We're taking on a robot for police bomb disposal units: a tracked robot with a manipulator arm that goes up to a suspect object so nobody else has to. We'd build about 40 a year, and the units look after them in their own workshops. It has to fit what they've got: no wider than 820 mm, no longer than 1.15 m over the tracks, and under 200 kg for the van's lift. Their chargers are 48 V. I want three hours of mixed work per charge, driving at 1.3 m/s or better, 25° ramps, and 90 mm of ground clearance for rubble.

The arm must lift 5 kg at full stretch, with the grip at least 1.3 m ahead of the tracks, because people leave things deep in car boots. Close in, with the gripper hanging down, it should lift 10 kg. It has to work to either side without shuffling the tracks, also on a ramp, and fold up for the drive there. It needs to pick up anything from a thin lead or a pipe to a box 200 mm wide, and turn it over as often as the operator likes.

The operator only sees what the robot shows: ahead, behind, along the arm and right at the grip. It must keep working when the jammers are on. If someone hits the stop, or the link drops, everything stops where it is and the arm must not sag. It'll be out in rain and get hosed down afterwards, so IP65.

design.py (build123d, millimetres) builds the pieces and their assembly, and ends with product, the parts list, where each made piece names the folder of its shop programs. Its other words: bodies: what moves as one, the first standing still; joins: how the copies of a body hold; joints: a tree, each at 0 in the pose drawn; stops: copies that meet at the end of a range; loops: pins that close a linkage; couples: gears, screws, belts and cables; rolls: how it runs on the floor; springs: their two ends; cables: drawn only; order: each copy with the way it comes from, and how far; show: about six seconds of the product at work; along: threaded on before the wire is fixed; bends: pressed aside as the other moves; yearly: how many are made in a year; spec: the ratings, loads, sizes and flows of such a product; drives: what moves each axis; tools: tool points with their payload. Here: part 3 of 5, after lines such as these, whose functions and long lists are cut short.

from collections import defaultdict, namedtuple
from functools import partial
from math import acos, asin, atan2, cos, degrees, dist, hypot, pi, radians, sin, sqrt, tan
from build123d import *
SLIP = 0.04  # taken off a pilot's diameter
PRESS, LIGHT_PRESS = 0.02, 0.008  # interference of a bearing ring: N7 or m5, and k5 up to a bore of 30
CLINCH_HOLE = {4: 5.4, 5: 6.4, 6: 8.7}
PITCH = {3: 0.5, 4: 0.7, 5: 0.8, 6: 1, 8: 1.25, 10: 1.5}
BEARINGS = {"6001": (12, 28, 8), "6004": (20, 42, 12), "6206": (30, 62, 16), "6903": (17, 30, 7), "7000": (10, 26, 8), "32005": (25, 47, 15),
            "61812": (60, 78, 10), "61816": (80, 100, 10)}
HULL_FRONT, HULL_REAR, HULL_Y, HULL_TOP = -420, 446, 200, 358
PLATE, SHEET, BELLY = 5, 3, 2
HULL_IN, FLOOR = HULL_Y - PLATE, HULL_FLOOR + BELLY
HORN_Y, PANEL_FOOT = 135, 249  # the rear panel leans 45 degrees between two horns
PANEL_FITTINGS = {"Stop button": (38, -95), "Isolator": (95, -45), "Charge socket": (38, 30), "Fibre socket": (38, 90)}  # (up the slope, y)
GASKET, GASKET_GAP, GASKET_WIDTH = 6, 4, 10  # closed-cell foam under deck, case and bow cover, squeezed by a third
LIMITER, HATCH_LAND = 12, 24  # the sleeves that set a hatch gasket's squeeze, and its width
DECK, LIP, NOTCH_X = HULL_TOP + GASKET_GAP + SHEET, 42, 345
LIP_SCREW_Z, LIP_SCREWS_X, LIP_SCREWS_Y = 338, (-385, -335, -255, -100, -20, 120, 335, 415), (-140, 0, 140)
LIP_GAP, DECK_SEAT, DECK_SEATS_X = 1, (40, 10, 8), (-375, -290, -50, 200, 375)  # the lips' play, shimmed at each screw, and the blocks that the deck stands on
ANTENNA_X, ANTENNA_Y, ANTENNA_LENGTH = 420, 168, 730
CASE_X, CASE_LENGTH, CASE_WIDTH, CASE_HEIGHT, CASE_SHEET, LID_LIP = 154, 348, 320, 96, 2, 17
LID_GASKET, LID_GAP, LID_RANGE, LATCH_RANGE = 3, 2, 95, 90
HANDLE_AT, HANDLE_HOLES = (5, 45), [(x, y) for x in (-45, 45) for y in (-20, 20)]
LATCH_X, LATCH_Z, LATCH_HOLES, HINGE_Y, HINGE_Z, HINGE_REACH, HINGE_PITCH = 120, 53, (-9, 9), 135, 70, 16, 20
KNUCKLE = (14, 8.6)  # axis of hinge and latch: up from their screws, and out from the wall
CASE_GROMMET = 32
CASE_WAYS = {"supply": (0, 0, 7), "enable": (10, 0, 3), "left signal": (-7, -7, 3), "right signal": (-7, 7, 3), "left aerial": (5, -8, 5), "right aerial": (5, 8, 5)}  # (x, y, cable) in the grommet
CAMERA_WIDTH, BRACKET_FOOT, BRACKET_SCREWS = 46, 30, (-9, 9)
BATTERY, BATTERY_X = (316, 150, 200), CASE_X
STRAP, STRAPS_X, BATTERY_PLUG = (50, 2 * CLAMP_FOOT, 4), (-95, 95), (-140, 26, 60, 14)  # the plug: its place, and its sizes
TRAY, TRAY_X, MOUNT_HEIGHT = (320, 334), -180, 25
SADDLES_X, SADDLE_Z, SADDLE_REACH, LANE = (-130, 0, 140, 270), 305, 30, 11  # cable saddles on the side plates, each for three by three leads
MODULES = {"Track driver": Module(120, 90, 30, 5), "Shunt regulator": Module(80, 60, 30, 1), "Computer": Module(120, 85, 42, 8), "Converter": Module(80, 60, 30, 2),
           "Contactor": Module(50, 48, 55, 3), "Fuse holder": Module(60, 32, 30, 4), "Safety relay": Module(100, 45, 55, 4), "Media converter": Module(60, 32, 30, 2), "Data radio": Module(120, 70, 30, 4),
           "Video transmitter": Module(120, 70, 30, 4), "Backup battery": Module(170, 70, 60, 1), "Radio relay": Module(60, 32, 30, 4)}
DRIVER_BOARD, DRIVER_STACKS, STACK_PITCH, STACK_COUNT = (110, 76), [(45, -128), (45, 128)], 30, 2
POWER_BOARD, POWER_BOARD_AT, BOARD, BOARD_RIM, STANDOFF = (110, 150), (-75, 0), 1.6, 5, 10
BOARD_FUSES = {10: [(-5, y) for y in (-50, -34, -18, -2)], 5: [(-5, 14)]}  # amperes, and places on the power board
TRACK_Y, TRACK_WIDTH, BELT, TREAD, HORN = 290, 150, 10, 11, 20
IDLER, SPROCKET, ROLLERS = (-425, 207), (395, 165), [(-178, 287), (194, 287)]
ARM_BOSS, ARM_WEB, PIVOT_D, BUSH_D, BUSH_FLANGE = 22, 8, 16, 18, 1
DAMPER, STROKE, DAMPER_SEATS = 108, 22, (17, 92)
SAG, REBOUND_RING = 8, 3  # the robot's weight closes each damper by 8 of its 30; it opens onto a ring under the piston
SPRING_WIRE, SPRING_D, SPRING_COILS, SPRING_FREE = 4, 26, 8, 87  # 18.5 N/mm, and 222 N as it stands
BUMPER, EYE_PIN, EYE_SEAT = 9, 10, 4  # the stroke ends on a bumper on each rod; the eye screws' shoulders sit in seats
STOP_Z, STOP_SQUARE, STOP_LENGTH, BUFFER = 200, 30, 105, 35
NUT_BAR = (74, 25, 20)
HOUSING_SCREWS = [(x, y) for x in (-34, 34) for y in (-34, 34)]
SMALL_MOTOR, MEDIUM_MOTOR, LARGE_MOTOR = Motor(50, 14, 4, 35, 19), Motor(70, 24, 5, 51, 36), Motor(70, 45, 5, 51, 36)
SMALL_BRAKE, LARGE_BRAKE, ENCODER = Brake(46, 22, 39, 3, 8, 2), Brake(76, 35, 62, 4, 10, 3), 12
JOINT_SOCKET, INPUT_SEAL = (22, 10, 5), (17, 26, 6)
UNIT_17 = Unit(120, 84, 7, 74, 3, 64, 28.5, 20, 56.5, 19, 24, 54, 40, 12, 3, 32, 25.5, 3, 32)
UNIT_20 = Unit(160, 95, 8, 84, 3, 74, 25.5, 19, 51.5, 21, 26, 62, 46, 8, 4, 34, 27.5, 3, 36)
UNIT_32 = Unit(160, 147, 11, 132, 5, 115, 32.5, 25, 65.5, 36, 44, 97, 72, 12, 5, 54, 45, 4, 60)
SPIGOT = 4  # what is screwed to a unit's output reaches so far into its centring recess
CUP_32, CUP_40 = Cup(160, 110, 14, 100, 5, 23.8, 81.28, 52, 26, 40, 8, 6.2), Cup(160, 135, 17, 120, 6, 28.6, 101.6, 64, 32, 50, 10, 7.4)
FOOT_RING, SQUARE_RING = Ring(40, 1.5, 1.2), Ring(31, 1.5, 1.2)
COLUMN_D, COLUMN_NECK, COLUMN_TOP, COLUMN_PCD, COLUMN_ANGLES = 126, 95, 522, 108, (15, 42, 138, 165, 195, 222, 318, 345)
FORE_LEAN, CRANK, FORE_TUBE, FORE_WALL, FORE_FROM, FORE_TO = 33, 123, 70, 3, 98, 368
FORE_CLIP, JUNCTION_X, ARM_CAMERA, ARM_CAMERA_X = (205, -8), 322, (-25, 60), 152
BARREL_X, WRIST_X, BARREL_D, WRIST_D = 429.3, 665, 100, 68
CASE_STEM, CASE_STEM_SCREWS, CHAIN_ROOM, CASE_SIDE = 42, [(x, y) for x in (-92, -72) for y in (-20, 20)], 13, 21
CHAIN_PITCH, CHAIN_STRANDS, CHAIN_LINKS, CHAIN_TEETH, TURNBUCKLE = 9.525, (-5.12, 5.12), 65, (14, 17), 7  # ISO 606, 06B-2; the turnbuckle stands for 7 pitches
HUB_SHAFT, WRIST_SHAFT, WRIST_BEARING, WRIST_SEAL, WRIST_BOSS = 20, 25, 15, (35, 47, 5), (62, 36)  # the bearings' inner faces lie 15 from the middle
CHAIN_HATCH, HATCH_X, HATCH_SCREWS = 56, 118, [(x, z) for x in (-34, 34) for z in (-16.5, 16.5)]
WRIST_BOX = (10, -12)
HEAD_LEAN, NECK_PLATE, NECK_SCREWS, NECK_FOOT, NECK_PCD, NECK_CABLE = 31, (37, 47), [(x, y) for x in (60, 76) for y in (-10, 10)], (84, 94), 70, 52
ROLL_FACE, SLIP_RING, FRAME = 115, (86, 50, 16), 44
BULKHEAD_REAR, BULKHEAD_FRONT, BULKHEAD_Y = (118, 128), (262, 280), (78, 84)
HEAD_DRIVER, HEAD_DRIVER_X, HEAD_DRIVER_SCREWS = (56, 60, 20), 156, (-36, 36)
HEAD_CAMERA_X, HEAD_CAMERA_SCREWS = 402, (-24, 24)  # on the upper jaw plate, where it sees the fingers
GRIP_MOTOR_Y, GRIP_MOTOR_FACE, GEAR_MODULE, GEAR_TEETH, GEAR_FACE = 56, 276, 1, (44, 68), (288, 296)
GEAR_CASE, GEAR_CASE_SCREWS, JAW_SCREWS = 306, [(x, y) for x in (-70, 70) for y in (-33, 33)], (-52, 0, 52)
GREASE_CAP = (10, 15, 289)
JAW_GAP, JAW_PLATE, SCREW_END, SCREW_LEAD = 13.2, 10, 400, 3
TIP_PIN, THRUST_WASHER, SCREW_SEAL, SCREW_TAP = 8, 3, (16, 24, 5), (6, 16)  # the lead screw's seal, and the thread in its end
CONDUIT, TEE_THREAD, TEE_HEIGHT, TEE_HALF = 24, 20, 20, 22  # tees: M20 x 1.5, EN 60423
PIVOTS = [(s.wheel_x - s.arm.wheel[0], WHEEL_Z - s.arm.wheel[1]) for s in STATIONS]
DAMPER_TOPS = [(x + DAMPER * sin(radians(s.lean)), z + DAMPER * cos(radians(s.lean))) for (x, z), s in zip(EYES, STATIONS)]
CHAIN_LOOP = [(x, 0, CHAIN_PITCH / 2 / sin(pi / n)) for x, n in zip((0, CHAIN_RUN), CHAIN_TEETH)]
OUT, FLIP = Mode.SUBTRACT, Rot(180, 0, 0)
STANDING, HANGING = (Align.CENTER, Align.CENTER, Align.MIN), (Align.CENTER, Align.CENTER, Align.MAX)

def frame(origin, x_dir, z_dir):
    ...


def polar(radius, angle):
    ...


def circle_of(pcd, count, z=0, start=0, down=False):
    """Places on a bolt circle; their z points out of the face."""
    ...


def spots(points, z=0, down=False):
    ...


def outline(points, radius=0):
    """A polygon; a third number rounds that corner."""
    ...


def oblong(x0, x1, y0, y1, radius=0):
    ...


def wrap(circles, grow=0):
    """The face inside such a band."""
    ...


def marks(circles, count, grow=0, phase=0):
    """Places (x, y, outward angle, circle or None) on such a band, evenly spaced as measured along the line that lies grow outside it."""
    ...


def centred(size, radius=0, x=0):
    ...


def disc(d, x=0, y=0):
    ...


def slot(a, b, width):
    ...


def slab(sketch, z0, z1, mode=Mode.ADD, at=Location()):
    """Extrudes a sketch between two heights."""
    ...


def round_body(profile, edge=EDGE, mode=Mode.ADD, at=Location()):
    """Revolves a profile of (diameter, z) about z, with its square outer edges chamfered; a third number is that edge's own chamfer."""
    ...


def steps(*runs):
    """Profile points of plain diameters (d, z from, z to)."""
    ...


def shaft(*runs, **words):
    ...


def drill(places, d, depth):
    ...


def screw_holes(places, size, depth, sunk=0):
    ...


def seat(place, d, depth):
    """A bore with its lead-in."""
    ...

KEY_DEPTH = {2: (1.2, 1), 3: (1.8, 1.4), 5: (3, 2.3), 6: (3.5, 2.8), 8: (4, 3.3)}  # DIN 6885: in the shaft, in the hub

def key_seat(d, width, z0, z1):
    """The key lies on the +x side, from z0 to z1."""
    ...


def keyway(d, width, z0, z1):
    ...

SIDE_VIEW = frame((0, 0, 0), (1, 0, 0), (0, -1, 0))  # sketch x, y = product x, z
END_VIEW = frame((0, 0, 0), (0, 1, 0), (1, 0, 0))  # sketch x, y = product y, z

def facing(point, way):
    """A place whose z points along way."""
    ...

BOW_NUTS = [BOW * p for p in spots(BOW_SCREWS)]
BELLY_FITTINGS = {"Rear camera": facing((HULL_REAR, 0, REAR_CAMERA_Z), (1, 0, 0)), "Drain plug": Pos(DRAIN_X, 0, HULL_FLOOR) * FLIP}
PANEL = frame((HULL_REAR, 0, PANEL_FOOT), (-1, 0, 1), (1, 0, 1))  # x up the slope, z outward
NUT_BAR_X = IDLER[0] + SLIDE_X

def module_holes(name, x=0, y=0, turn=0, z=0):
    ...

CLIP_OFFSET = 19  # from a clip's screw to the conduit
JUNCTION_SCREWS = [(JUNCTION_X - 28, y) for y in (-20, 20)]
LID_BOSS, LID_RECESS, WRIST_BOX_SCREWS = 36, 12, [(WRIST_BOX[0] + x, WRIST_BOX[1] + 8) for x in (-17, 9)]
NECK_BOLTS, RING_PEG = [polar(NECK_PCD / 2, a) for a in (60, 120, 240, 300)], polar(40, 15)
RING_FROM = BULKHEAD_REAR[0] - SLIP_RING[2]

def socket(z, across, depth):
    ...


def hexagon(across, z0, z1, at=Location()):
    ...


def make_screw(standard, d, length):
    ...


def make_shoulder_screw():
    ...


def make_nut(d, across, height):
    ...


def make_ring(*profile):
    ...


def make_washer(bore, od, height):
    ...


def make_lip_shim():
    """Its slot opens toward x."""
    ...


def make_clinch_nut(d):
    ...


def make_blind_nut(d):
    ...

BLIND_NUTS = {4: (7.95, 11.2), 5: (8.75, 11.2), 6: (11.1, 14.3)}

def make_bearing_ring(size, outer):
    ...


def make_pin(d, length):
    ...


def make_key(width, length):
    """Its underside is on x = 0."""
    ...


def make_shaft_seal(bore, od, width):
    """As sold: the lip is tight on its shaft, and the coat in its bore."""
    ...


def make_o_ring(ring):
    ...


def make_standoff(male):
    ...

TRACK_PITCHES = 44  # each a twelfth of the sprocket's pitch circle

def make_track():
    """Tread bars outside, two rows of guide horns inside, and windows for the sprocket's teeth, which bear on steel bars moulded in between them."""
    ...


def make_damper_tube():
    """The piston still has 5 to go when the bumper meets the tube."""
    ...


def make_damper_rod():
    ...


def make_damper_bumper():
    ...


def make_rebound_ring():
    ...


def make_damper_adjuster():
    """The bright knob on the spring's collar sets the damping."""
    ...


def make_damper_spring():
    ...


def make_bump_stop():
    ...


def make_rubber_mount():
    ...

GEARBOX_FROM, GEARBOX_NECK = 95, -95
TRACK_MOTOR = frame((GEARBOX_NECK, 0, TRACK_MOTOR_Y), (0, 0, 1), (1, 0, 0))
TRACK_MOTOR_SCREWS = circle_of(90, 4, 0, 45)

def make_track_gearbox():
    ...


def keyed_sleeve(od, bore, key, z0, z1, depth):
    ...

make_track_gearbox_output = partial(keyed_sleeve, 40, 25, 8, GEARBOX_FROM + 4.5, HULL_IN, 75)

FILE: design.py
make_track_gearbox_input = partial(keyed_sleeve, 36, 19, 6, GEARBOX_NECK + 21, -6, 36)


def make_track_motor():
    """80 mm servo flange: pilot 70, bolt circle 90."""
    with BuildPart() as motor:
        slab(oblong(-40, 40, -40, 40, 4), -10, 0)
        slab(outline([polar(43.3, 22.5 + 45 * k) for k in range(8)]), -140, -10)
        shaft((72, -175, -140))
        shaft((70 - SLIP, 0, 3))
        for p in TRACK_MOTOR_SCREWS:
            drill([p * Pos(0, 0, -10)], 14, 170)
        screw_holes(TRACK_MOTOR_SCREWS, 6, 10)
        round_body([(0, 3), *steps((19.4, 3, -14), (44, -14, -120)), (0, -120)], 0, OUT)
    return motor.part


def make_track_motor_rotor():
    with BuildPart() as rotor:
        shaft((43, -119.5, -14.5), (19 - 0.02, -14.5, 38))
        slab(oblong(6, 12, -2.98, 2.98), 10, 35)
    return rotor.part


def make_stator(m):
    """The lead side of the winding stands out further."""
    low, high = -m.winding - 2.5, m.stack + m.winding
    return make_ring(*steps((m.od - 4, low, 0), (m.od - SLIP, 0, m.stack), (m.od - 4, m.stack, high), (m.gap + 2, high, m.stack), (m.gap, m.stack, 0), (m.gap + 2, 0, low)))


def make_rotor(m):
    top = m.stack + m.winding + 1
    return make_ring((m.bore, 0), *steps((m.gap - 1.2, 0, m.stack), (m.gap - 4, m.stack, top)), (m.bore, top))


def make_brake(b):
    room = b.pcd - b.screw - 5
    with BuildPart() as brake:
        round_body([*steps((b.od, 0, 8), (b.od - 1, 8, 10), (b.od, 10, b.length)), *steps((b.bore + 9, b.length, 8), (room, 8, 2.5), (b.bore + 9, 2.5, 0))], 0.3)
        screw_holes(circle_of(b.pcd, 3, b.length, -90), b.screw, b.length)
    return brake.part


def make_brake_disc(b):
    with BuildPart() as rotor:
        round_body([(b.bore, 2), *steps((b.bore + 8, 2, 2.6), (b.pcd - b.screw - 6, 2.6, 7.9), (b.bore + 8, 7.9, 14)), (b.bore, 14)], 0)
        keyway(b.bore, b.key, 2, 14)
    return rotor.part


def make_encoder(b):
    with BuildPart() as encoder:
        round_body([*steps((b.od, 0, 1), (32, 1, ENCODER)), (0, ENCODER), (0, ENCODER - 1.5), *steps((b.bore + 9, ENCODER - 1.5, 2.5), (b.bore + 1, 2.5, 0))], 0.3)
        screw_holes(circle_of(b.pcd, 3, 1, -90), b.screw, 1)
    return encoder.part


def make_encoder_hub(b):
    return make_ring(*steps((b.bore + 0.01, ENCODER - 2, 3), (b.bore + 8, 3, ENCODER - 2)))


def make_joint_socket():
    """Motor, brake and encoder end here; the flat cable's plug is keyed."""
    with BuildPart() as part:
        slab(centred(JOINT_SOCKET, 1), 0, JOINT_SOCKET[2])
        slab(outline([(-9, -3), (9, -3), (7, 3), (-7, 3)]), JOINT_SOCKET[2] - 1, JOINT_SOCKET[2], OUT)
    return part.part


def make_unit_housing(u):
    with BuildPart() as case:
        round_body([*steps((u.body - 0.02, -u.depth, 0), (u.od, 0, u.flange), (u.body - 0.02, u.flange, u.out - 1)), *steps((u.face + 0.9, u.out - 1, 2), (u.shaft + 0.9, 2, -u.depth))], 0.4)
        screw_holes(circle_of(u.pcd, 12, u.flange), u.screw, u.flange)
    return case.part


def make_unit_output(u):
    with BuildPart() as output:
        round_body(steps((u.shaft + 0.9, u.out, 2.3), (u.face, 2.3, u.out)))
        seat(Pos(0, 0, u.out), u.pilot, SPIGOT + 0.5)
        drill(circle_of(u.face_pcd, u.face_count, u.out), u.face_screw, 2 * u.face_screw)
    return output.part


def make_unit_input(u):
    low = u.out + 1 - u.length
    with BuildPart() as hollow:
        round_body([(u.bore, low), *steps((u.end - 0.02, low, -u.depth - 0.4), (u.shaft, -u.depth - 0.4, u.out + 1)), (u.bore, u.out + 1)], 0.3)
        drill(circle_of(u.end_pcd, 6, low, down=True), u.end_screw, 5.5)
    return hollow.part


def make_circular_spline(c):
    with BuildPart() as ring:
        round_body(steps((1.002 * c.teeth, c.width, 0), (c.od - 0.02, 0, c.width)))
        screw_holes(circle_of(c.pcd, 12, c.width), c.screw, c.width)
    return ring.part


def cup_boss(c):
    return round(0.084 * c.teeth, 1)


def make_flexspline(c):
    d, t, top = 0.993 * c.teeth, 0.012 * c.teeth, c.reach + c.width
    with BuildPart() as cup:
        round_body([(c.bore, 0), (c.boss, 0), (c.boss, t / 2), (d - 8 * t, t / 2), (d - t, 4 * t), (d - t, c.reach - t), (d, c.reach), (d, top), (d - 3 * t, top), (d - 3 * t, 4.5 * t),
                    (d - 9 * t, 1.5 * t), (c.boss, 1.5 * t), (c.boss, cup_boss(c)), (c.bore, cup_boss(c))], 0, at=Pos(0, 0, -c.reach))
        screw_holes(circle_of(c.boss_pcd, 8, cup_boss(c) - c.reach), c.boss_screw, cup_boss(c))
    return cup.part


def make_wave_generator(c):
    d, top = 0.955 * c.teeth, c.width - 0.3
    with BuildPart() as plug:
        round_body([(14, 0), (d, 0), (d, top), (0.92 * d, top), (0.92 * d, top - 4), (0.8 * d, top - 4), (0.8 * d, top), (31.4, top), (31.4, c.width + c.hub), (14, c.width + c.hub)], 0.3)
        keyway(14, 5, 0, c.width + c.hub)
    return plug.part


CHAIN_ROLLERS = marks(CHAIN_LOOP, CHAIN_LINKS)
BUCKLE_AT = min(CHAIN_ROLLERS, key=lambda m: dist(m[:2], (HATCH_X, WRIST_D / 2)))
BUCKLE = Pos(BUCKLE_AT[:2]) * Rot(0, 0, BUCKLE_AT[2] - 90) * Pos(CHAIN_PITCH / 2, 0)


def make_chain():
    """The wrist turns less than once, so a turnbuckle in one run never meets a sprocket."""
    half = TURNBUCKLE * CHAIN_PITCH / 2
    with BuildPart() as chain:
        for z0, z1 in ((-11, -8), (-2.2, 2.2), (8, 11)):
            slab(wrap(CHAIN_LOOP, 4.1), z0, z1)
            slab(wrap(CHAIN_LOOP, -4.1), z0, z1, OUT)
        with Locations(*[m[:2] for m in CHAIN_ROLLERS]):
            Cylinder(6.35 / 2, 16)
            Cylinder(1.65, 23.8)
        slab(centred((2 * half - 10, 12)), -12, 12, OUT, BUCKLE)
        for s in (-1, 1):
            slab(oblong(s * (half - 10), s * (half - 4), -4.1, 4.1), -11, 11, at=BUCKLE)
        shaft((6, 10 - half, half - 10), edge=0, at=BUCKLE * END_VIEW)
        for ends in ((-16, -12.8), (-12.5, 12.5), (12.8, 16)):
            hexagon(10, *ends, BUCKLE * END_VIEW * Rot(0, 0, 30))
    return chain.part


def make_chain_sprocket(which):
    teeth, (_, _, r) = CHAIN_TEETH[which], CHAIN_LOOP[which]
    bore, key, hub, half = ((HUB_SHAFT, 6, 31, CHAIN_ROOM), (WRIST_SHAFT, 8, 40, WRIST_BEARING))[which]
    seated = [angle for _, _, angle, circle in CHAIN_ROLLERS if circle == which]
    phase = seated[len(seated) // 2] - which * (FORE_LEAN - HEAD_LEAN)
    with BuildPart() as sprocket:
        for z in CHAIN_STRANDS:
            shaft((2 * r + 4, z - 2.6, z + 2.6), edge=0.8)
        for k in range(teeth):
            slab(wrap([(r, 0, 3.4), (r + 5, 0, 5.2)]), -half, half, OUT, Rot(0, 0, phase + 360 * k / teeth))
        shaft((bore + 7, -half, 0.5 - half), (hub, 0.5 - half, half - 0.5), (bore + 7, half - 0.5, half), edge=0)
        drill([Pos(0, 0, half)], bore + 0.02, 2 * half)
        keyway(bore, key, -half, half)
    return sprocket.part


def make_slip_ring_stator():
    od, bore, height = SLIP_RING
    return make_ring((bore, 0), *steps((od, 0, 5), (od - 3.4, 5, height / 2)), (bore, height / 2))


def make_slip_ring_rotor():
    """Its skirt holds the seal; the reducer's nose stands in its recess."""
    od, bore, height = SLIP_RING
    face, recess = height / 2 + 0.2, ROLL_FACE - RING_FROM - 0.3
    with BuildPart() as rotor:
        round_body([*steps((od - 3, face, 5.2), (od, 5.2, height), (UNIT_17.body + 1, height, recess), (bore + 0.5, recess, face))], 0.3)
        slab(disc(3, *RING_PEG), height, height + 6)
    return rotor.part


def make_grip_gearbox():
    with BuildPart() as gearbox:
        shaft((36, -39.5, 0), (22 - SLIP, 0, 2.5), edge=0.4)
        drill([Pos(0, 0, 2.5)], 8.2, 9.5)
        drill(circle_of(28, 4, 0, 45), 3, 7)
    return gearbox.part


def make_grip_motor():
    with BuildPart() as motor:
        shaft((32.2, -110.5, -96.5), (35.9, -96.5, -39.5))
        slab(oblong(-7.5, 7.5, -9.7, -4.7), -115, -110.5)  # sealed 12-way plug
        slab(oblong(-6.5, 6.5, -9, -5.4), -115, -111.5, OUT)
    return motor.part


def make_grip_motor_shaft():
    with BuildPart() as piece:
        shaft((8, -7, 20), edge=0.4)
        slab(oblong(2.8, 4.8, -0.98, 0.98), 6, 19)
    return piece.part


def make_lead_screw():
    with BuildPart() as screw:
        shaft((10 + LIGHT_PRESS, BULKHEAD_FRONT[0] + 0.5, GEAR_FACE[1]), (SCREW_SEAL[0], GEAR_FACE[1], GEAR_CASE + 1), (14, GEAR_CASE + 1, SCREW_END))
        drill([Pos(0, 0, BULKHEAD_FRONT[0] + 0.5) * FLIP], *SCREW_TAP)
        key_seat(10, 3, GEAR_FACE[1] - 12, GEAR_FACE[1] - 2)
    return screw.part


def make_lead_nut():
    """z = 0 is the flange's seat."""
    with BuildPart() as nut:
        slab(oblong(-22, 22, -12, 12, 5), -5, 0)
        shaft((22 - SLIP, 0, 21))
        drill([Pos(0, 0, 21)], 14.2, 26)
        screw_holes(spots([(x, 0) for x in (-16.5, 16.5)]), 4, 5)
    return nut.part


def make_battery():
    """With a carrying handle and a shrouded plug."""
    (length, width, height), (x, *plug, top) = BATTERY, BATTERY_PLUG
    with BuildPart() as battery:
        slab(oblong(-length / 2, length / 2, -width / 2, width / 2, 8), 0, height)
        slab(oblong(-66, 66, height - 10, height + 46, 10), -10, 10, at=SIDE_VIEW)
        slab(oblong(-55, 55, height, height + 36, 5), -10, 10, OUT, SIDE_VIEW)
        slab(centred(plug, 4, x), height, height + top)  # socket and plug as one
    return battery.part


def module_sockets(name):
    """Sockets stand in a row on the top."""
    m = MODULES[name]
    return [Pos((k - (m.sockets - 1) / 2) * (m.length - 8) / m.sockets, 0, m.height) for k in range(m.sockets)]


def make_module(name):
    m = MODULES[name]
    with BuildPart() as module:
        slab(oblong(-m.length / 2 - 11, m.length / 2 + 11, -m.width / 2, m.width / 2, 3), 0, 3)
        slab(oblong(-m.length / 2, m.length / 2, -m.width / 2, m.width / 2, 3), 3, m.height)
        if name in ("Track driver", "Shunt regulator", "Computer", "Converter"):
            for y in range(14, int(m.width / 2) - 3, 7):
                for s in (-1, 1):
                    slab(oblong(-m.length / 2, m.length / 2, s * y, s * (y + 4)), m.height - 6, m.height, OUT)
        screw_holes(module_holes(name, z=3), 4, 3)
        with Locations(*module_sockets(name)):
            Cylinder(6, 6, align=STANDING)
    return module.part


def make_board_fuse():
    """Fuse and clips as one. No car fuse has this shape."""
    with BuildPart() as fuse:
        for s in (-1, 1):
            slab(oblong(s * 8, s * 17, -6, 6), 0, 9)
        shaft((10.3, -19, 19), at=facing((0, 0, 8), (1, 0, 0)))
    return fuse.part


Fitting = namedtuple("Fitting", "thread pitch length outside")  # outside: the profile over the panel
FITTINGS = {"Stop button": Fitting(22, 1.5, 50, [(29, 0), (29, 9), (20, 9), (20, 17), (40, 17), (40, 24), (30, 30), (0, 31)]),
            "Isolator": Fitting(22, 1.5, 45, [(34, 0), (34, 6), (22, 8), (22, 22), (0, 22)]),
            "Socket": Fitting(22, 1.5, 22, [(30, 0), (30, 3), (24, 3), (24, 8), (27, 8), (27, 22), (0, 22)]),
            "Charge socket": Fitting(22, 1.5, 26, [(32, 0), (32, 3), (26, 3), (26, 8), (30, 8), (30, 24), (0, 24)]),
            "Fibre socket": Fitting(16, 1, 22, [(23, 0), (23, 3), (16, 3), (16, 8), (20, 8), (20, 22), (0, 22)]),
            "Drain plug": Fitting(16, 1, 7, [(22, 0), (22, 3), (18, 5), (0, 5)]),
            "Rear camera": Fitting(22, 1.5, 22, [(30, 0), (30, 12), (22, 14), (20, 11), (0, 12)]),
            "Pilot lamp": Fitting(16, 1, 20, [(19, 0), (19, 2), (14, 3), (10, 6), (0, 7)]),
            "Antenna": Fitting(16, 1, 16, [(24, 0), (24, 4), (20, 4), (20, 22), (14, 26), (14, 50), (18, 52), (18, 96), (16, 98), (16, ANTENNA_LENGTH - 20), (18, ANTENNA_LENGTH - 20),
                                           (18, ANTENNA_LENGTH - 3), (12, ANTENNA_LENGTH), (0, ANTENNA_LENGTH)]),
            "Conduit plug": Fitting(32, 1.5, 18, [(42, 0), (42, 4), (36, 4), (36, 38), (26, 43), (0, 43)])}
PLUG_MOUTH = (-42, 0, 23)


def make_fitting(name):
    f = FITTINGS[name]
    with BuildPart() as fitting:
        round_body([(0, -f.length), (f.thread, -f.length), (f.thread, 0), *f.outside], 0.4)
        if name == "Conduit plug":
            shaft((34, 0, 24), (38, 24, 34), (30, 34, -PLUG_MOUTH[0]), at=facing((0, 0, PLUG_MOUTH[2]), (-1, 0, 0)))
        if name == "Isolator":
            slab(oblong(-18, 18, -4, 4, 3), 12, 26)
    return fitting.part


def make_tee_stem():
    with BuildPart() as stem:
        hexagon(24, 0, 5)
        shaft((TEE_THREAD, -8, 0))
        drill([Pos(0, 0, 5)], 15.1, 13)
    return stem.part


def make_tee():
    """The conduit lies along x."""
    run = facing((0, 0, TEE_HEIGHT), (1, 0, 0))
    with BuildPart() as tee:
        shaft((15, -7.5, 5.05), (21, 5.05, 12))
        shaft((31, -TEE_HALF, -15), (28, -15, 15), (31, 15, TEE_HALF), at=run)
        drill([run * Pos(0, 0, TEE_HALF)], CONDUIT + 0.4, 2 * TEE_HALF)
        drill([Pos(0, 0, TEE_HEIGHT)], 12, 30)
    return tee.part


def make_screw_plug():
    with BuildPart() as plug:
        shaft((TEE_THREAD, -14, 0), (25, 0, 4))
        socket(4, 10, 7.5)
    return plug.part


def make_grease_cap():
    hole, head, _ = GREASE_CAP
    with BuildPart() as cap:
        round_body([(0, 0.5), *steps((hole - 1, 0.5, -3), (hole + 2 * PRESS, -3, 0)), (head, 0), (head - 2, 1), (0, 1)], 0)
    return cap.part


def make_grommet(hole, sheet, bore):
    return make_ring((bore, -sheet - 2), (hole, -sheet - 2), (hole + 2.4, -sheet), *steps((hole, -sheet, 0), (hole + 6, 0, 2)), (bore, 2))


def make_case_grommet():
    """It is slit to each way, so that leads with plugs can be laid in, and closes on them in its hole."""
    with BuildPart() as grommet:
        add(make_grommet(CASE_GROMMET, CASE_SHEET, 0))
        for x, y, d in CASE_WAYS.values():
            drill([Pos(x, y, 2)], d, CASE_SHEET + 4)
    return grommet.part


def make_cable_saddle():
    """The loom runs along x."""
    with BuildPart() as saddle:
        slab(centred((25, 40), 3), 0, 2)
        slab(centred((10, 12)), 2, SADDLE_REACH)
        slab(Pos(0, SADDLE_REACH) * centred((3 * LANE + 4, 3 * LANE + 4), 5), -5, 5, at=END_VIEW)
        slab(Pos(0, SADDLE_REACH) * centred((3 * LANE, 3 * LANE), 3), -5, 5, OUT, END_VIEW)
        slab(centred((10, 1)), SADDLE_REACH, 2 * SADDLE_REACH, OUT)
    return saddle.part


CLIP_HEIGHT = CONDUIT / 2 + 2


def make_conduit_clip():
    with BuildPart() as clip:
        slab(oblong(-7, 7, -CLIP_OFFSET, 7), 0, 3)
        slab(disc(CONDUIT + 4, -CLIP_OFFSET, CLIP_HEIGHT), -7, 7, at=END_VIEW)
        slab(disc(CONDUIT + 0.4, -CLIP_OFFSET, CLIP_HEIGHT), -7, 7, OUT, END_VIEW)
        screw_holes([Pos(0, 0, 3)], 4, 3)
    return clip.part


def make_cable_coupling():
    with BuildPart() as coupling:
        round_body([(6, -16), *steps((11, -16, -7), (16, -7, 7), (11, 7, 16)), (6, 16)], 1)
    return coupling.part


def make_junction_box():
    with BuildPart() as box:
        slab(oblong(-20, 42, -27, 27, 8), 0, 34)
        chamfer(box.edges().group_by(Axis.Z)[-1], 4)
        slab(oblong(-35, 0, -27, 27, 4), 0, 3)
        screw_holes(spots([(x - JUNCTION_X, y) for x, y in JUNCTION_SCREWS], 3), 3, 3)
    return box.part


def make_wrist_box():
    x, y = WRIST_BOX
    with BuildPart() as box:
        slab(oblong(x - 26, x + 26, y - 22, y + 26, 5), 0, 26)
        chamfer(box.edges().group_by(Axis.Z)[-1], 2)
        for dx in (-9, 17):
            slab(oblong(x + dx - 2, x + dx + 2, y - 23.5, y + 27.5), 0, 27.5)  # two raised bands
        screw_holes(spots(WRIST_BOX_SCREWS, 26), 4, 26, 18)
        for dy in (-10, 12):
            shaft((14, 0, 12), at=facing((x + 26, y + dy, 14), (1, 0, 0)))
    return box.part


CAMERA_PIVOTS = [facing((0, s * CAMERA_WIDTH / 2, 0), (0, s, 0)) for s in (-1, 1)]
LOOKING = facing((0, 0, 0), (-1, 0, 0))


def make_nose_camera():
    with BuildPart() as camera:
        slab(oblong(-34, 30, -24, 24, 4), -CAMERA_WIDTH / 2, CAMERA_WIDTH / 2, at=SIDE_VIEW)
        slab(oblong(-46, -30, 21, 24), -CAMERA_WIDTH / 2, CAMERA_WIDTH / 2, at=SIDE_VIEW)
        round_body([(0, 34), (24, 34), (24, 41), (19, 41), (17, 38), (0, 39)], at=Pos(0, 0, 5) * LOOKING)
        drill([facing((-34, y, -15), (-1, 0, 0)) for y in (-12, 0, 12)], 8, 1.5)
        drill(CAMERA_PIVOTS, 5, 10)
    return camera.part


def make_arm_camera():
    with BuildPart() as camera:
        round_body([(0, -36), (36, -36), (40, -32), (40, 24), (44, 26), (44, 46), (38, 46), (36, 41), (0, 42)], at=LOOKING)
        slab(disc(20), -CAMERA_WIDTH / 2, CAMERA_WIDTH / 2, at=SIDE_VIEW)
        slab(disc(12, 18, 0), 0, 30)
        with BuildLine(Plane.XZ) as whip:
            ThreePointArc((18, 26), (90, 52), (145, 96))
        with BuildSketch(Plane(whip.line @ 0, z_dir=whip.line % 0)):
            Circle(3.2)
        sweep(path=whip.line)
        drill(CAMERA_PIVOTS, 5, 10)
    return camera.part


def make_head_camera():
    with BuildPart() as camera:
        slab(oblong(-26, 14, -18, 18, 3), 0, 24)
        slab(oblong(-7, 7, -31, 31, 3), 0, 3)
        round_body([(0, 14), (15, 14), (15, 22), (11, 22), (10, 20), (0, 20)], at=facing((0, 0, 15), (1, 0, 0)))
        screw_holes(spots([(0, y) for y in HEAD_CAMERA_SCREWS], 3), 4, 3)
    return camera.part


# For slip ring, roll drive and grip motor
HEAD_GLANDS = [facing((-HEAD_DRIVER[0] / 2, y, HEAD_DRIVER[2] / 2), (-1, 0, 0)) for y in (0, -18, 18)]


def make_head_driver():
    with BuildPart() as box:
        slab(centred(HEAD_DRIVER, 5), 0, HEAD_DRIVER[2])
        chamfer(box.edges().group_by(Axis.Z)[-1], 2)
        slab(slot(*[(0, y) for y in HEAD_DRIVER_SCREWS], 13), 0, 3)
        screw_holes(spots([(0, y) for y in HEAD_DRIVER_SCREWS], 3), 4, 3)
        with Locations(*HEAD_GLANDS):
            Cylinder(5, 4, align=STANDING)
    return box.part


def make_case_handle():
    with BuildPart() as handle:
        slab(oblong(-55, 55, -29, 29, 6), 0, 1.5)
        slab(oblong(-30, 30, 15, 27, 2), 1.5, 11)
        slab(oblong(-39, 39, -22, 24, 10), 2.5, 9)
        slab(oblong(-32, 32, -13, 15, 4), 1.5, 11, OUT)
        shaft((12, -28, 28), at=facing((0, -18, 7.6), (1, 0, 0)))
        screw_holes(spots(HANDLE_HOLES, 1.5), 4, 1.5)
    return handle.part


LID_TOP, HINGE_HOLES = CASE_HEIGHT + LID_GAP + CASE_SHEET, (-HINGE_PITCH / 2, HINGE_PITCH / 2)


def knuckle_base(half, holes):
    """The half of a hinge or latch that is screwed to the case."""
    with BuildPart() as base:
        slab(oblong(holes[0] - 8, holes[1] + 8, -7, 9, 2), 0, 1.5)
        slab(oblong(-half, half, 5, 9), 1.5, 7)
        for x in (-half, half / 2):
            slab(wrap([(*KNUCKLE, 4.5), (7, 6.5, 2)]), x, x + half / 2, at=END_VIEW)
        slab(disc(3, *KNUCKLE), -half, half, at=END_VIEW)
        screw_holes(spots([(x, 0) for x in holes], 1.5), 4, 1.5)
    return base.part


def knuckle_leaf(half, top, reach, swing, holes=()):
    """Its other half reaches over the lid; a lug meets the base when it is open."""
    out, between = 2 * CASE_SHEET, half / 2 - 0.1
    with BuildPart() as leaf:
        for section in (disc(9, *KNUCKLE), oblong(KNUCKLE[0], KNUCKLE[0] + 6, out, out + 2), Pos(*KNUCKLE) * Rot(0, 0, -swing) * oblong(-9, 0, 7 - KNUCKLE[1], 1.5)):
            slab(section, -between, between, at=END_VIEW)
        slab(oblong(-half, half, KNUCKLE[0] + 5, top + 1.5), out, out + 2)
        slab(oblong(-half, half, top, top + 1.5), -reach, out)
        slab(disc(3.1, *KNUCKLE), -half, half, OUT, END_VIEW)
        for x in holes:
            screw_holes([facing((x, top + 1.5, -HINGE_REACH), (0, 1, 0))], 4, 1.5)
    return leaf.part

# ---------------------------------------------------------------- the list of pieces
MAKERS, PIECES = {}, {}
PAINT, ANODISED, BLACK, BRIGHT = "#3a3d45 paint", "#2e3036 anodised aluminium", "#26272b paint", "bright steel"


def made(material, finish, *names):
    for name in names:
        folder = name.lower().replace(" ", "_")
        MAKERS[name], PIECES[name] = globals()["make_" + folder], {"folder": folder, "material": material, "finish": finish}


def bought(name, what, maker, material=None, finish=None, grams=None, threads=None):
    MAKERS[name] = maker
    PIECES[name] = {"bought": what, **{k: v for k, v in dict(material=material, finish=finish, grams=grams, threads=threads).items() if v}}
    return name


def threads(places, d, depth, male=False, pitch=None):
    return [{"male": male, "d": d, "pitch": pitch or PITCH[d], "from": xyz(p), "to": xyz(p, (0, 0, -depth))} for p in places]


def xyz(place, point=(0, 0, 0)):
    return [round(v, 3) for v in (place * Pos(*point)).position]


def way_of(place, way=(0, 0, 1)):
    return [round(v, 6) for v in ((place * Pos(*way)).position - place.position).normalized()]


made("structural steel S355", PAINT, "Side plate")
made("mild steel S235", PAINT, "Belly", "Rear panel", "Horn cheek", "Hull rim", "Nut bar", "Deck seat")
made("aluminium 5052-H32", PAINT, "Deck", "Plinth", "Plinth end", "Case base", "Case base end", "Nose", "Nose cheek", "Case", "Case front", "Case rear", "Case lid", "Lid end",
     "Nose camera bracket", "Bow cover")
made("aluminium 5052-H32", "#d9dad6 paint", "Arm camera bracket")
made("aluminium 5052-H32", "aluminium", "Battery tray", "Battery clamp", "Battery strap", "Electronics tray")
made("foam", "black rubber", "Deck gasket", "Lid gasket", "Battery pad", "Battery liner", "Bow gasket", "Case gasket")
made("rubber NBR", "black rubber", "Finger pad")
made("FR4", "green plastic", "Arm driver board", "Power board")
made("steel C45", "blackened steel", "Pivot post", "Roller axle", "Idler axle", "Idler nut", "Sprocket cap")
made("steel C45", "blackened steel", "Sprocket shaft", "Turret rotor hub", "Pitch rotor hub", "Roll rotor hub", "Shoulder motor shaft", "Elbow motor shaft", "Pitch output hub", "Wrist shaft")
made("steel C45", "zinc steel", "Wheel axle", "Finger link", "Thrust washer")
made("case-hardening steel 16MnCr5", "blackened steel", "Motor gear", "Screw gear")
made("aluminium 6061-T6", ANODISED, "Pivot cap", "Idler slide", "Stop post", "Road wheel", "Idler", "Return roller", "Hub cap", "Idler cap", "Wheel spacer", "Bearing housing", "Turret seat", "Turret column",
     "Turret plate", "Cheek", "Shoulder cover", "Joint head", "Near fork plate", "Far fork plate", "Spline drum", "Far elbow cover", "Near elbow cover", "Knee block", "Chain case", "Chain lid",
     "Pitch can", "Pitch drive housing", "Roll drive housing", "Neck", "Roll flange", "Rear bulkhead", "Front bulkhead", "Tool plate", "Top rail", "Gear case", "Jaw plate", "Chain hatch",
     "Collar plate", "Elbow rim")
made("aluminium 6061-T6", "aluminium", "Turret drive housing", "Motor shield", "Roll can")
made("aluminium 7075-T6", ANODISED, "Damper post", "Trailing arm", "Leading arm", "Sprocket", "Sprocket hub", "Shoulder cartridge", "Shoulder end cap", "Elbow cartridge", "Elbow end cap", "Neck plate", "Crosshead", "Finger lever")
made("aluminium 6063-T6", ANODISED, "Upper arm tube", "Forearm tube")
made("stainless steel 303", "stainless steel", "Finger", "Shaft cap", "Wrist spacer")
made("acetal (POM)", "#e9e2cf plastic", "Probe tip")
made("PA12", "#2e3036 plastic", "Gripper cover")

TRACK_GEARBOX = "right-angle bevel-planetary gearbox 90, 20 to 1, 160 N m, hollow shaft 25"
SERVO = "brushless servo motor 80 mm, 48 V, 880 W, 2.8 N m, 3000 rpm, with brake and encoder"
SHOCK = f"coil-over damper {DAMPER + SAG} mm, stroke {SAG + STROKE} between elastomer stops, SiCr spring 18.5 N/mm, free length {SPRING_FREE}"
GRIP_MOTOR, LEAD_SCREW = "brushless planetary gear motor 36 mm, 48 V, 1 A, 60 rpm, 3 N m, keyed shaft, Hall sensors, absolute multi-turn encoder, IP67", "stainless lead screw Tr14x3 with flanged bronze nut, machined end and polished collar"
RING = "pancake slip ring 86 mm, bore 50, 3 circuits of 5 A and 6 of 1 A, sealed, IP65"
bought("Track", f"rubber track {TRACK_WIDTH} x 51.4 x {TRACK_PITCHES}, aramid cord, moulded-in drive bars", make_track, "rubber NR", "#2b2c30 rubber", 6100)
bought("Damper tube", SHOCK, make_damper_tube, "aluminium", BLACK, 70)
bought("Damper rod", SHOCK, make_damper_rod, "steel", "chrome", 60)
bought("Damper spring", SHOCK, make_damper_spring, "spring steel", "#55585e paint", 65)
bought("Damper bumper", SHOCK, make_damper_bumper, "polyurethane rubber", "black rubber", 2)
bought("Rebound ring", SHOCK, make_rebound_ring, "polyurethane rubber", "black rubber", 0.4)

bought("Damper adjuster", SHOCK, make_damper_adjuster, "stainless steel", "stainless steel", 1.5)
bought("Shoulder screw", "shoulder screw ISO 7379 10 x 20, M8", make_shoulder_screw, "stainless steel", "stainless steel", 27, threads([Pos(0, 0, -2 * ARM_WEB - EYE_SEAT)], 8, 13, True))
bought("Pivot bush", "flanged bush 16 x 18 x 17, composite", partial(make_ring, (PIVOT_D + 0.03, -16), *steps((BUSH_D + 0.04, -16, 0), (24, 0, BUSH_FLANGE)), (PIVOT_D + 0.03, BUSH_FLANGE)), "bronze", "bronze", 8)
bought("Bump stop", "rubber buffer 25 x 35, stud M6 x 12", make_bump_stop, "rubber NR", "black rubber", 28, threads([Location()], 6, 12, True))
bought("Rubber mount", "rubber mount 20 x 25, two M6 threads", make_rubber_mount, "rubber NR", "black rubber", 18, threads([Pos(0, 0, MOUNT_HEIGHT), FLIP], 6, 8))
bought("Sprocket shaft seal", "shaft seal 30 x 52 x 7, double lip, NBR", partial(make_shaft_seal, 30, 52, 7), "rubber NBR", "black rubber", 14)
bought("Turret seal", "shaft seal 95 x 115 x 13, NBR", partial(make_shaft_seal, COLUMN_NECK, 115, 13), "rubber NBR", "black rubber", 55)
bought("Input seal", "shaft seal 17 x 26 x 6, NBR", partial(make_shaft_seal, *INPUT_SEAL), "rubber NBR", "black rubber", 3)
bought("Wrist seal", "shaft seal 35 x 47 x 5, double lip, NBR", partial(make_shaft_seal, *WRIST_SEAL), "rubber NBR", "black rubber", 7)
bought("Screw seal", "shaft seal 16 x 24 x 5, double lip, NBR", partial(make_shaft_seal, *SCREW_SEAL), "rubber NBR", "black rubber", 2)
bought("Joint socket", "keyed 12-way socket, 5 A, with plug", make_joint_socket, "PA6", "#26272b plastic", 3)
bought("Track gearbox", TRACK_GEARBOX, make_track_gearbox, "aluminium", "#6b6f76 paint", 2900, threads(spots(HOUSING_SCREWS, HULL_IN), 8, 18) + threads([TRACK_MOTOR * p * FLIP for p in TRACK_MOTOR_SCREWS], 6, 14))
bought("Track gearbox output", TRACK_GEARBOX, make_track_gearbox_output, "steel", BRIGHT, 900)
bought("Track gearbox input", TRACK_GEARBOX, make_track_gearbox_input, "steel", BRIGHT, 450)
bought("Track motor", SERVO, make_track_motor, "aluminium", BLACK, 2900)
bought("Track motor rotor", SERVO, make_track_motor_rotor, "steel", BRIGHT, 900)
for label, motor, torque, grams in (("Small", SMALL_MOTOR, 0.42, (114, 60)), ("Medium", MEDIUM_MOTOR, 1.6, (335, 167)), ("Large", LARGE_MOTOR, 3.1, (545, 290))):
    what = f"frameless torque motor {motor.od} x {motor.stack}, bore {motor.bore}, 48 V, {torque} N m at 2.5 A, Hall sensors"
    bought(f"{label} stator", what, partial(make_stator, motor), "laminated silicon steel", "copper", grams[0])
    bought(f"{label} rotor", what, partial(make_rotor, motor), "steel", "steel", grams[1])
for label, brake, torque, grams in (("Small", SMALL_BRAKE, 0.5, (165, 13)), ("Large", LARGE_BRAKE, 4, (650, 53))):
    what = f"spring-applied brake {torque} N m, 24 V, bore {brake.bore}, {brake.od} x {brake.length}, flange"
    bought(f"{label} brake", what, partial(make_brake, brake), "mild steel S235", "zinc steel", grams[0])
    bought(f"{label} brake disc", what, partial(make_brake_disc, brake), "steel", BLACK, grams[1])
    what = f"magnetic kit encoder 32 mm, bore {brake.bore}, 1024 counts, absolute multi-turn without battery, RS-485, 5 V"
    bought(f"{label} encoder", what, partial(make_encoder, brake), "aluminium", "#1f4f8f plastic", 25)
    bought(f"{label} encoder hub", what, partial(make_encoder_hub, brake), "steel", "steel", 6)
for size, unit, torque, grams in ((17, UNIT_17, 24, (680, 200, 120)), (20, UNIT_20, 40, (938, 276, 120)), (32, UNIT_32, 137, (3060, 900, 400))):
    what = f"strain wave reducer, hollow unit {size}, {unit.ratio} to 1, {torque} N m, bore {unit.bore}, output with centring recess {unit.pilot} H7"
    bought(f"Reducer {size} housing", what, partial(make_unit_housing, unit), "alloy steel", "grey steel", grams[0])
    bought(f"Reducer {size} output", what, partial(make_unit_output, unit), "bearing steel", BRIGHT, grams[1], threads(circle_of(unit.face_pcd, unit.face_count, unit.out), unit.face_screw, 2 * unit.face_screw))
    bought(f"Reducer {size} input", what, partial(make_unit_input, unit), "alloy steel", BRIGHT, grams[2], threads(circle_of(unit.end_pcd, 6, unit.out + 1 - unit.length, down=True), unit.end_screw, 5.5))
for size, cup, torque, grams in ((32, CUP_32, 178, (445, 178, 267)), (40, CUP_40, 382, (850, 340, 510))):
    what = f"strain wave reducer, high-torque cup component set {size}, {cup.ratio} to 1, {torque} N m"
    bought(f"Circular spline {size}", what, partial(make_circular_spline, cup), "cast iron", "grey steel", grams[0])
    bought(f"Flexspline {size}", what, partial(make_flexspline, cup), "alloy steel", BRIGHT, grams[1])
    bought(f"Wave generator {size}", what, partial(make_wave_generator, cup), "bearing steel", BRIGHT, grams[2])
for size, kind, grams in (("6001", None, 0), ("6004", "ball bearing 6004-2RS", 69), ("6903", None, 0), ("6206", "ball bearing 6206-2RS", 200), ("7000", "angular contact bearing 7000-2RS", 19),
                          ("32005", "tapered roller bearing 32005", 115), ("61812", "thin section bearing 61812-2RS", 105), ("61816", "thin section bearing 61816-2RS", 150)):
    what = "{} {} x {} x {}".format(kind, *BEARINGS[size]) if kind else f"BEARING {size}"
    for ring, share in (("inner", 0.4), ("outer", 0.6)):
        bought(f"Bearing {size} {ring}", what, partial(make_bearing_ring, size, ring == "outer"), kind and "bearing steel", kind and BRIGHT, round(grams * share))
bought("Chain", f"roller chain 06B-2, duplex, {CHAIN_LINKS - TURNBUCKLE} pitches, closed by an M6 turnbuckle with lock nuts", make_chain, "steel", "grey steel", 460)
bought("Drive sprocket", "sprocket 06B-2, 14 teeth, bore 20, keyway 6", partial(make_chain_sprocket, 0), "steel C45", "steel", 130)
bought("Wrist sprocket", "sprocket 06B-2, 17 teeth, bore 25, keyway 8, hub faced to preload the bearings", partial(make_chain_sprocket, 1), "steel C45", "steel", 230)
bought("Slip ring stator", RING, make_slip_ring_stator, "aluminium", BLACK, 65)
bought("Slip ring rotor", RING, make_slip_ring_rotor, "aluminium", BLACK, 50)
bought("Grip gearbox", GRIP_MOTOR, make_grip_gearbox, "steel", BRIGHT, 182, threads(circle_of(28, 4, 0, 45), 3, 7))
bought("Grip motor", GRIP_MOTOR, make_grip_motor, "steel", "zinc steel", 227)
bought("Grip motor shaft", GRIP_MOTOR, make_grip_motor_shaft, "steel", BRIGHT, 11)
bought("Lead screw", LEAD_SCREW, make_lead_screw, "stainless steel", "stainless steel", 125, threads([Pos(0, 0, BULKHEAD_FRONT[0] + 0.5) * FLIP], *SCREW_TAP))
bought("Bearing spacer", "ground spacer ring 10 x 15 x 2, hardened, picked to the measured web for 0.1 kN of preload",
       partial(make_washer, 10.1, 15, BULKHEAD_FRONT[1] - BULKHEAD_FRONT[0] - 2 * BEARINGS["7000"][2]), "bearing steel", BRIGHT, 1.5)
bought("Lead nut", LEAD_SCREW, make_lead_nut, "bronze", "bronze", 75)
bought("Battery", "lithium-ion battery 48 V 40 Ah with management, protection, 100 A fuse and thermistor, handle and touch-proof plug", make_battery, "ABS", "#27548f plastic", 14000)
for name, what, grams in (("Track driver", "brushless servo driver 48 V, 25 A, 60 A peak, CAN, torque-off input, brake output with a 24 V supply terminal of its own", 520),
                          ("Shunt regulator", "shunt regulator 56 V with braking resistor, 1 kW for 2 s", 280), ("Radio relay", "two-channel relay module 12 V with 3 A fuses, CAN and enable input", 70),
                          ("Computer", "embedded computer 12 V 15 W with CAN, Ethernet, relay output, four camera ports with fused 12 V and balanced video, compass and satellite receiver", 520),
                          ("Safety relay", "two-channel safety relay 24 V with cross-fault detection, monitored reset, two instant contacts of 6 A and two delayed by 0.5 s", 240),
                          ("Media converter", "Ethernet to single-mode fibre media converter, 12 V 2 W", 80),
                          ("Converter", "DC converter 48 to 24 V, 10 A, common minus, with input fuse", 290), ("Contactor", "DC contactor 48 V 150 A, coil 24 V with suppressor, precharge and mirror contact", 400), ("Fuse holder", "fuse holder with 80 A main fuse, 15 A charging fuse and minus bar", 110),
                          ("Data radio", "data radio 433 MHz, 12 V 6 W", 330), ("Video transmitter", "video transmitter 1.3 GHz, 12 V 12 W", 380),
                          ("Backup battery", "lithium backup battery 12 V 10 Ah with charger, protection and thermistor", 1150)):
    bought(name, what, partial(make_module, name), "aluminium", BLACK if name in ("Contactor", "Fuse holder", "Backup battery", "Radio relay") else "aluminium", grams)
for name, what, material, finish, grams in (("Stop button", "emergency stop 22 mm, mushroom 40, two breaking contacts, IP65", "PA6", "#c8202a plastic", 60),
                                            ("Isolator", "battery isolator 22 mm, 48 V 100 A, with auxiliary contact, IP65", "PA6", "#26272b plastic", 90), ("Socket", "circular data socket M22, 8 poles, with cap, IP67", "brass", "nickel", 55),
                                            ("Charge socket", "keyed charging socket M22, 2 poles, 60 V 20 A, touch-proof, with cap, IP67", "brass", "nickel", 65),
                                            ("Fibre socket", "optical bulkhead connector M16, two single-mode fibres, with cap, IP67", "brass", "nickel", 35),
                                            ("Drain plug", "one-way drain and breather plug M16, IP66", "brass", "nickel", 15),
                                            ("Rear camera", "panel camera M22 with light, 120 x 90 degrees, 12 V 2 W, IP67", "aluminium", BLACK, 45), ("Pilot lamp", "pilot lamp 16 mm, LED 12 V", "brass", "nickel", 14),
                                            ("Antenna", "glass fibre whip antenna 730 mm with N-type bulkhead base", "glass fibre", "#1f2023 plastic", 260),
                                            ("Conduit plug", "angled bulkhead connector M32, 61 poles, IP67", "aluminium", ANODISED, 180)):
    f = FITTINGS[name]
    bought(name, what, partial(make_fitting, name), material, finish, grams, threads([Location()], f.thread, f.length, True, f.pitch))
    bought(f"Lock nut M{f.thread}", f"panel nut M{f.thread}x{f.pitch}", partial(make_nut, f.thread, f.thread + 5, 4), "brass", "nickel", f.thread / 3, threads([Pos(0, 0, 4)], f.thread, 4, pitch=f.pitch))
TEE = "swivel tee for 24 mm conduit, branch M20x1.5 with sealing ring, IP66"
bought("Tee stem", TEE, make_tee_stem, "brass", "nickel", 20, threads([Location()], TEE_THREAD, 8, True, 1.5))
bought("Tee", TEE, make_tee, "PA6", "#3a3d45 plastic", 16)
bought("Grease cap", f"press-in cap for a {GREASE_CAP[0]} mm hole", make_grease_cap, "stainless steel", "stainless steel", 1.5)
bought("Screw plug", "screw plug DIN908 M20x1.5 with sealing ring", make_screw_plug, "steel", "blackened steel", 42, threads([Location()], TEE_THREAD, 14, True, 1.5))
bought("Case grommet", "slit sealing grommet for a 32 mm hole and six cables, IP65", make_case_grommet, "rubber EPDM", "black rubber", 6)
bought("Cable saddle", "locking cable saddle 33 x 33 with a foot for bonding", make_cable_saddle, "PA6", "#26272b plastic", 7)
bought("Nose grommet", "sealing grommet for a 10 mm hole and a 4 mm cable", partial(make_grommet, 10, SHEET, 4), "rubber EPDM", "black rubber", 1)
bought("Conduit clip", "P-clip 24 mm, rubber lined", make_conduit_clip, "stainless steel", "#4a4d55 paint", 16)
bought("Cable coupling", "hybrid in-line connector 16 mm, 3 poles of 5 A and 6 of 1 A, IP67, moulded onto its cable", make_cable_coupling, "PA6", "#26272b plastic", 12)
bought("Junction box", "die-cast junction box 62 x 54 x 34 with terminals, IP66", make_junction_box, "aluminium", PAINT, 130)
bought("Wrist box", "distribution box 52 x 48 x 26 with two sockets, IP67", make_wrist_box, "PA6", "#26272b plastic", 70)
bought("Nose camera", "driving camera with light, 12 V 4 W, IP66", make_nose_camera, "aluminium", BLACK, 210, threads(CAMERA_PIVOTS, 5, 10))
bought("Arm camera", "zoom camera 44 mm with light and whip aerial, 12 V 4 W, IP66", make_arm_camera, "aluminium", BLACK, 190, threads(CAMERA_PIVOTS, 5, 10))
bought("Head camera", "wide-angle gripper camera with light, 12 V 2 W, IP66", make_head_camera, "aluminium", BLACK, 50)
bought("Head driver", "two-axis brushless servo driver 48 V, 2 x 3 A, 7 A peak, CAN, RS-485 encoder ports, brake output with fast clamp, potted, IP67", make_head_driver, "aluminium", BLACK, 130)
bought("Case handle", "spring-loaded chest handle 110 x 58", make_case_handle, "steel", BLACK, 130)
for amps in BOARD_FUSES:
    bought(f"Board fuse {amps} A", f"cartridge fuse 10 x 38, {amps} A gPV, breaks 10 kA at 1000 V DC, with two solder clips", make_board_fuse, "glass fibre", "#e9e2cf plastic", 12)
LATCH, HINGE = "toggle latch with hook, 34 x 55, 300 N", "offset case hinge 36 mm with stop"
bought("Latch base", LATCH, partial(knuckle_base, 8, LATCH_HOLES), "stainless steel", "#55585e paint", 13)
bought("Latch lever", LATCH, partial(knuckle_leaf, 8, LID_TOP - LATCH_Z, 8, LATCH_RANGE), "stainless steel", "#55585e paint", 15)  # lever and draw hook as one
bought("Hinge base", HINGE, partial(knuckle_base, 18, HINGE_HOLES), "stainless steel", BLACK, 22)
bought("Hinge leaf", HINGE, partial(knuckle_leaf, 18, LID_TOP - HINGE_Z, HINGE_REACH + 7, LID_RANGE, HINGE_HOLES), "stainless steel", BLACK, 26)
bought("Jack nut", "ISO4032 M8", partial(make_nut, 8, 13, 6.8))
bought("Lip shim", "slotted shim 20 x 25 for M6, 0.5 to 1.5 thick as the gap asks", make_lip_shim, "stainless steel", "stainless steel", 3)
bought("Limiter", f"spacer 6.4 x {LIMITER} x {GASKET_GAP}", partial(make_washer, 6.4, LIMITER, GASKET_GAP), "stainless steel", "stainless steel", 2.5)
bought("Board standoff", f"STANDOFF M3x{STANDOFF}", partial(make_washer, 3, 4.2, STANDOFF))
bought("Stack standoff", "hexagon standoff M3, male and female", partial(make_standoff, 6), "brass", "brass", 5, threads([Location()], 3, 6, True) + threads([Pos(0, 0, STACK_PITCH - BOARD)], 3, 8))
bought("Link pin", "ISO2338 8x24", partial(make_pin, 8, 24))
bought("Finger pin", "ISO2338 10x45", partial(make_pin, 10, 45))
bought("Tip pin", "ISO2338 3x22", partial(make_pin, 3, 22))
for d in CLINCH_HOLE:
    bought(f"Clinch nut M{d}", f"CLINCH M{d}", partial(make_clinch_nut, d))
    depth = BLIND_NUTS[d][1] - 1.5
    bought(f"Blind nut M{d}", f"blind self-clinching nut M{d}, closed end", partial(make_blind_nut, d), "steel", "zinc steel", d - 1, threads([Pos(0, 0, depth)], d, depth + 0.9))


# ---------------------------------------------------------------- places and order of assembly
# Screws are set with thread locker, dowel pins with retaining compound, and metal covers without a ring with flange sealant; none of these is drawn
PLACES, BODIES = defaultdict(list), defaultdict(list, hull=[])
JOINS, JOINTS, STOPS, LOOPS, COUPLES, SPRINGS, BENDS, DRIVES, GROUPS = [], [], [], [], [], [], [], [], []
CAP, BUTTON, SET, HEX, FLANGED = "ISO4762", "ISO7380", "ISO4026", "ISO4017", "DIN6921"
SCREW_NAMES = {CAP: "Cap screw", BUTTON: "Button screw", SET: "Set screw", HEX: "Jack screw", FLANGED: "Flange bolt"}
UP, DOWN = (0, 0, 1), (0, 0, -1)


def join(how, first, *others):
    JOINS.extend([first, other, how] for other in others)


def hinge(name, on, moves, place, limits=None, kind="hinge", way=(0, 0, 1), **words):
    JOINTS.append({"name": name, "type": kind, "on": on, "moves": moves, "at": xyz(place), "axis": way_of(place, way), **({"range": list(limits)} if limits else {}), **words})


class Bench:
    """Steps of assembly. way: 1 or -1 along the place's z, or a direction of the product."""

    def __init__(self, body, name=None):
        self.body, self.name, self.steps = body, name, []

    def copy(self, name, place, body=None):
        PLACES[name].append(place)
        BODIES[body or self.body].append(copy := f"{name}-{len(PLACES[name])}")
        return copy

    def step(self, copies, place, way=1, **words):
        if self.steps and not {"path", "in_place"} & set(words):
            words = {"from": way_of(place, (0, 0, way)) if isinstance(way, int) else list(way), "travel": 150, **words}
        self.steps.append({"put": copies, **words})
        return copies

    def put(self, name, place, way=1, body=None, **words):
        return self.step([self.copy(name, place, body)], place, way, **words)[0]

    def several(self, name, places, way=1, body=None, **words):
        return self.step([self.copy(name, place, body) for place in places], places[0], way, **words)

    def unit(self, place, parts, way=1, **words):
        """The parts (name, body) of a bought unit."""
        return self.step([self.copy(name, place, body) for name, body in parts], place, way, **words)

    def take(self, other, place, way=1, **words):
        GROUPS.append({"group": other.name, "steps": other.steps})
        self.step(["@" + other.name], place, way, **words)

    def screws(self, standard, d, length, places, lift=0, body=None, sealing=False, **words):
        name, maker = f"{SCREW_NAMES[standard]} M{d}x{length}", partial(make_screw, standard, d, length)
        if sealing:
            name = "Sealing " + name[0].lower() + name[1:]
            what = f"{name.lower().replace(' m', ' M')}, head as {standard}, with a captive O-ring under it"
            bought(name, what, maker, "steel", "blackened steel", round(0.0062 * d * d * (length + 2 * d), 1), threads([Location()], d, length, True))
        elif standard == FLANGED:
            bought(name, f"flange bolt DIN 6921 M{d}x{length}", maker, "steel", "blackened steel", 35, threads([Location()], d, length, True))
        else:
            bought(name, f"{standard} M{d}x{length}", maker, finish="blackened steel")
        return self.several(name, [p * Pos(0, 0, lift) for p in places], 1, body, **{"travel": length + 25, **words})

    def dowels(self, d, length, places, *held):
        """The places are the pins' inner ends."""
        name = bought(f"Dowel {d}x{length}", f"ISO2338 {d}x{length}", partial(make_pin, d, length))
        pins = self.several(name, places, travel=length + 25)
        for pin in pins:
            join("press", pin, *held)
        return pins

    def clinch(self, d, sheet, places, t, kind="Clinch", travel=15):
        """Nuts pressed in from behind the places; blind ones keep a wall tight."""
        join("press", sheet, *self.several(f"{kind} nut M{d}", [p * Pos(0, 0, -t) * FLIP for p in places], travel=travel))

    def gasket(self, name, face, screws):
        self.put(name, face * Pos(0, 0, (GASKET_GAP - GASKET) / 2))
        self.several("Limiter", within(face, spots(screws)), travel=15)

    def key(self, place, d, width, z0, z1, body=None):
        name = f"Key {width}x{z1 - z0:g}"
        bought(name, f"parallel key DIN 6885 B {width} x {min(width, 7)} x {z1 - z0:g}", partial(make_key, width, z1 - z0), "steel C45", BRIGHT, round(width * min(width, 7) * (z1 - z0) * 0.00785, 1))
        return self.put(name, place * Pos(d / 2 - KEY_DEPTH[width][0], 0, z0), way_of(place, (1, 0, 0)), body, travel=12)

    def bearing(self, size, place, inner, outer, way=1):
        return self.unit(place, [(f"Bearing {size} inner", inner), (f"Bearing {size} outer", outer)], way)

    def o_ring(self, ring, *faces):
        name = bought(f"O-ring {ring.bore}", f"ORING {ring.bore}x{ring.cord}", partial(make_o_ring, ring), "rubber NBR")
        self.several(name, [face * Pos(0, 0, ring.room / 2) for face in faces])

    def fitting(self, name, place, t):
        copy = self.put(name, place)
        self.put(f"Lock nut M{FITTINGS[name].thread}", place * Pos(0, 0, -t) * FLIP)
        return copy

    def module(self, name, place):
        self.put(name, place)
        self.screws(BUTTON, 4, 8, within(place, module_holes(name)), 3)
        return within(place, [p * Pos(0, 0, 6) for p in module_sockets(name)])


def within(place, places):
    return [place * p for p in places]


def near(x, y, z):
    """Upright, z toward the near side."""
    return Pos(x, y, z) * SIDE_VIEW


def outward(x, y, z, s):
    return frame((x, s * y, z), (1, 0, 0), (0, s, 0))


main, SIDES, SOCKETS = Bench("hull"), {-1: "left", 1: "right"}, {}

def on_plate(s, points):
    return [outward(x, HULL_Y, z, s) for x, z in points]


def behind_plate(s, points):
    return [p * Pos(0, 0, -PLATE) * FLIP for p in on_plate(s, points)]


# The tub is MIG welded watertight and drilled together with the deck; then its nuts are set with a hand press
LIP_FRONT = [facing((HULL_FRONT, y, LIP_SCREW_Z), (-1, 0, 0)) for y in LIP_SCREWS_Y]
LIP_SIDES = {s: on_plate(s, [(x, LIP_SCREW_Z) for x in LIP_SCREWS_X]) for s in SIDES}
belly, plates = main.put("Belly", Location()), []
for s, y in ((-1, -HULL_IN), (1, HULL_Y)):
    wall = Bench("hull", f"{SIDES[s]} wall")
    plates.append(wall.put("Side plate", near(0, y, 0)))
    join("weld", plates[-1], wall.put("Nut bar", outward(NUT_BAR_X, HULL_IN - NUT_BAR[2] / 2, IDLER[1], s) * Rot(0, 0, 90), -1))
    main.take(wall, Location(), (0, s, 0))
cheeks = main.several("Horn cheek", [near(0, y, 0) for y in (-HORN_Y, HORN_Y + SHEET)], UP)
panel = main.put("Rear panel", PANEL)
join("weld", belly, *plates, *cheeks, panel)
join("weld", panel, *cheeks)
rim = main.put("Hull rim", Pos(0, 0, HULL_TOP - SHEET))
join("weld", rim, belly, *plates, *cheeks, panel)
join("weld", rim, *main.several("Deck seat", spots([(x, s * (HULL_IN - GASKET_WIDTH - DECK_SEAT[1] / 2)) for s in SIDES for x in DECK_SEATS_X], DECK - SHEET - DECK_SEAT[2] / 2)))
main.clinch(6, belly, LIP_FRONT + BOW_NUTS, BELLY, "Blind")
for s, plate in zip(SIDES, plates):
    main.clinch(6, plate, LIP_SIDES[s], PLATE, "Blind", 30)
for name, (up, y) in PANEL_FITTINGS.items():
    SOCKETS[name] = PANEL * Pos(up, -y)
    main.fitting(name, SOCKETS[name], SHEET)
for name, place in BELLY_FITTINGS.items():
    SOCKETS[name] = place
    main.fitting(name, place, BELLY)

# Posts and axles
STOP_POSTS = [(x, STOP_Z) for x, _ in ROLLERS]
for s in SIDES:
    main.o_ring(FOOT_RING, *on_plate(s, PIVOTS + ROLLERS))
    main.o_ring(SQUARE_RING, *on_plate(s, DAMPER_TOPS))
    main.several("Pivot post", on_plate(s, PIVOTS))
    main.several("Damper post", on_plate(s, DAMPER_TOPS))
    main.several("Roller axle", on_plate(s, ROLLERS))
    main.several("Stop post", [p * Rot(0, 0, 90 + 90 * s) for p in on_plate(s, STOP_POSTS)])
    main.several("Bump stop", [Pos(x, s * TRACK_Y, z - STOP_SQUARE / 2) * FLIP for x, z in STOP_POSTS], travel=30)
    main.screws(FLANGED, 10, 35, behind_plate(s, PIVOTS + DAMPER_TOPS + ROLLERS))
    main.screws(FLANGED, 10, 20, behind_plate(s, STOP_POSTS), sealing=True)
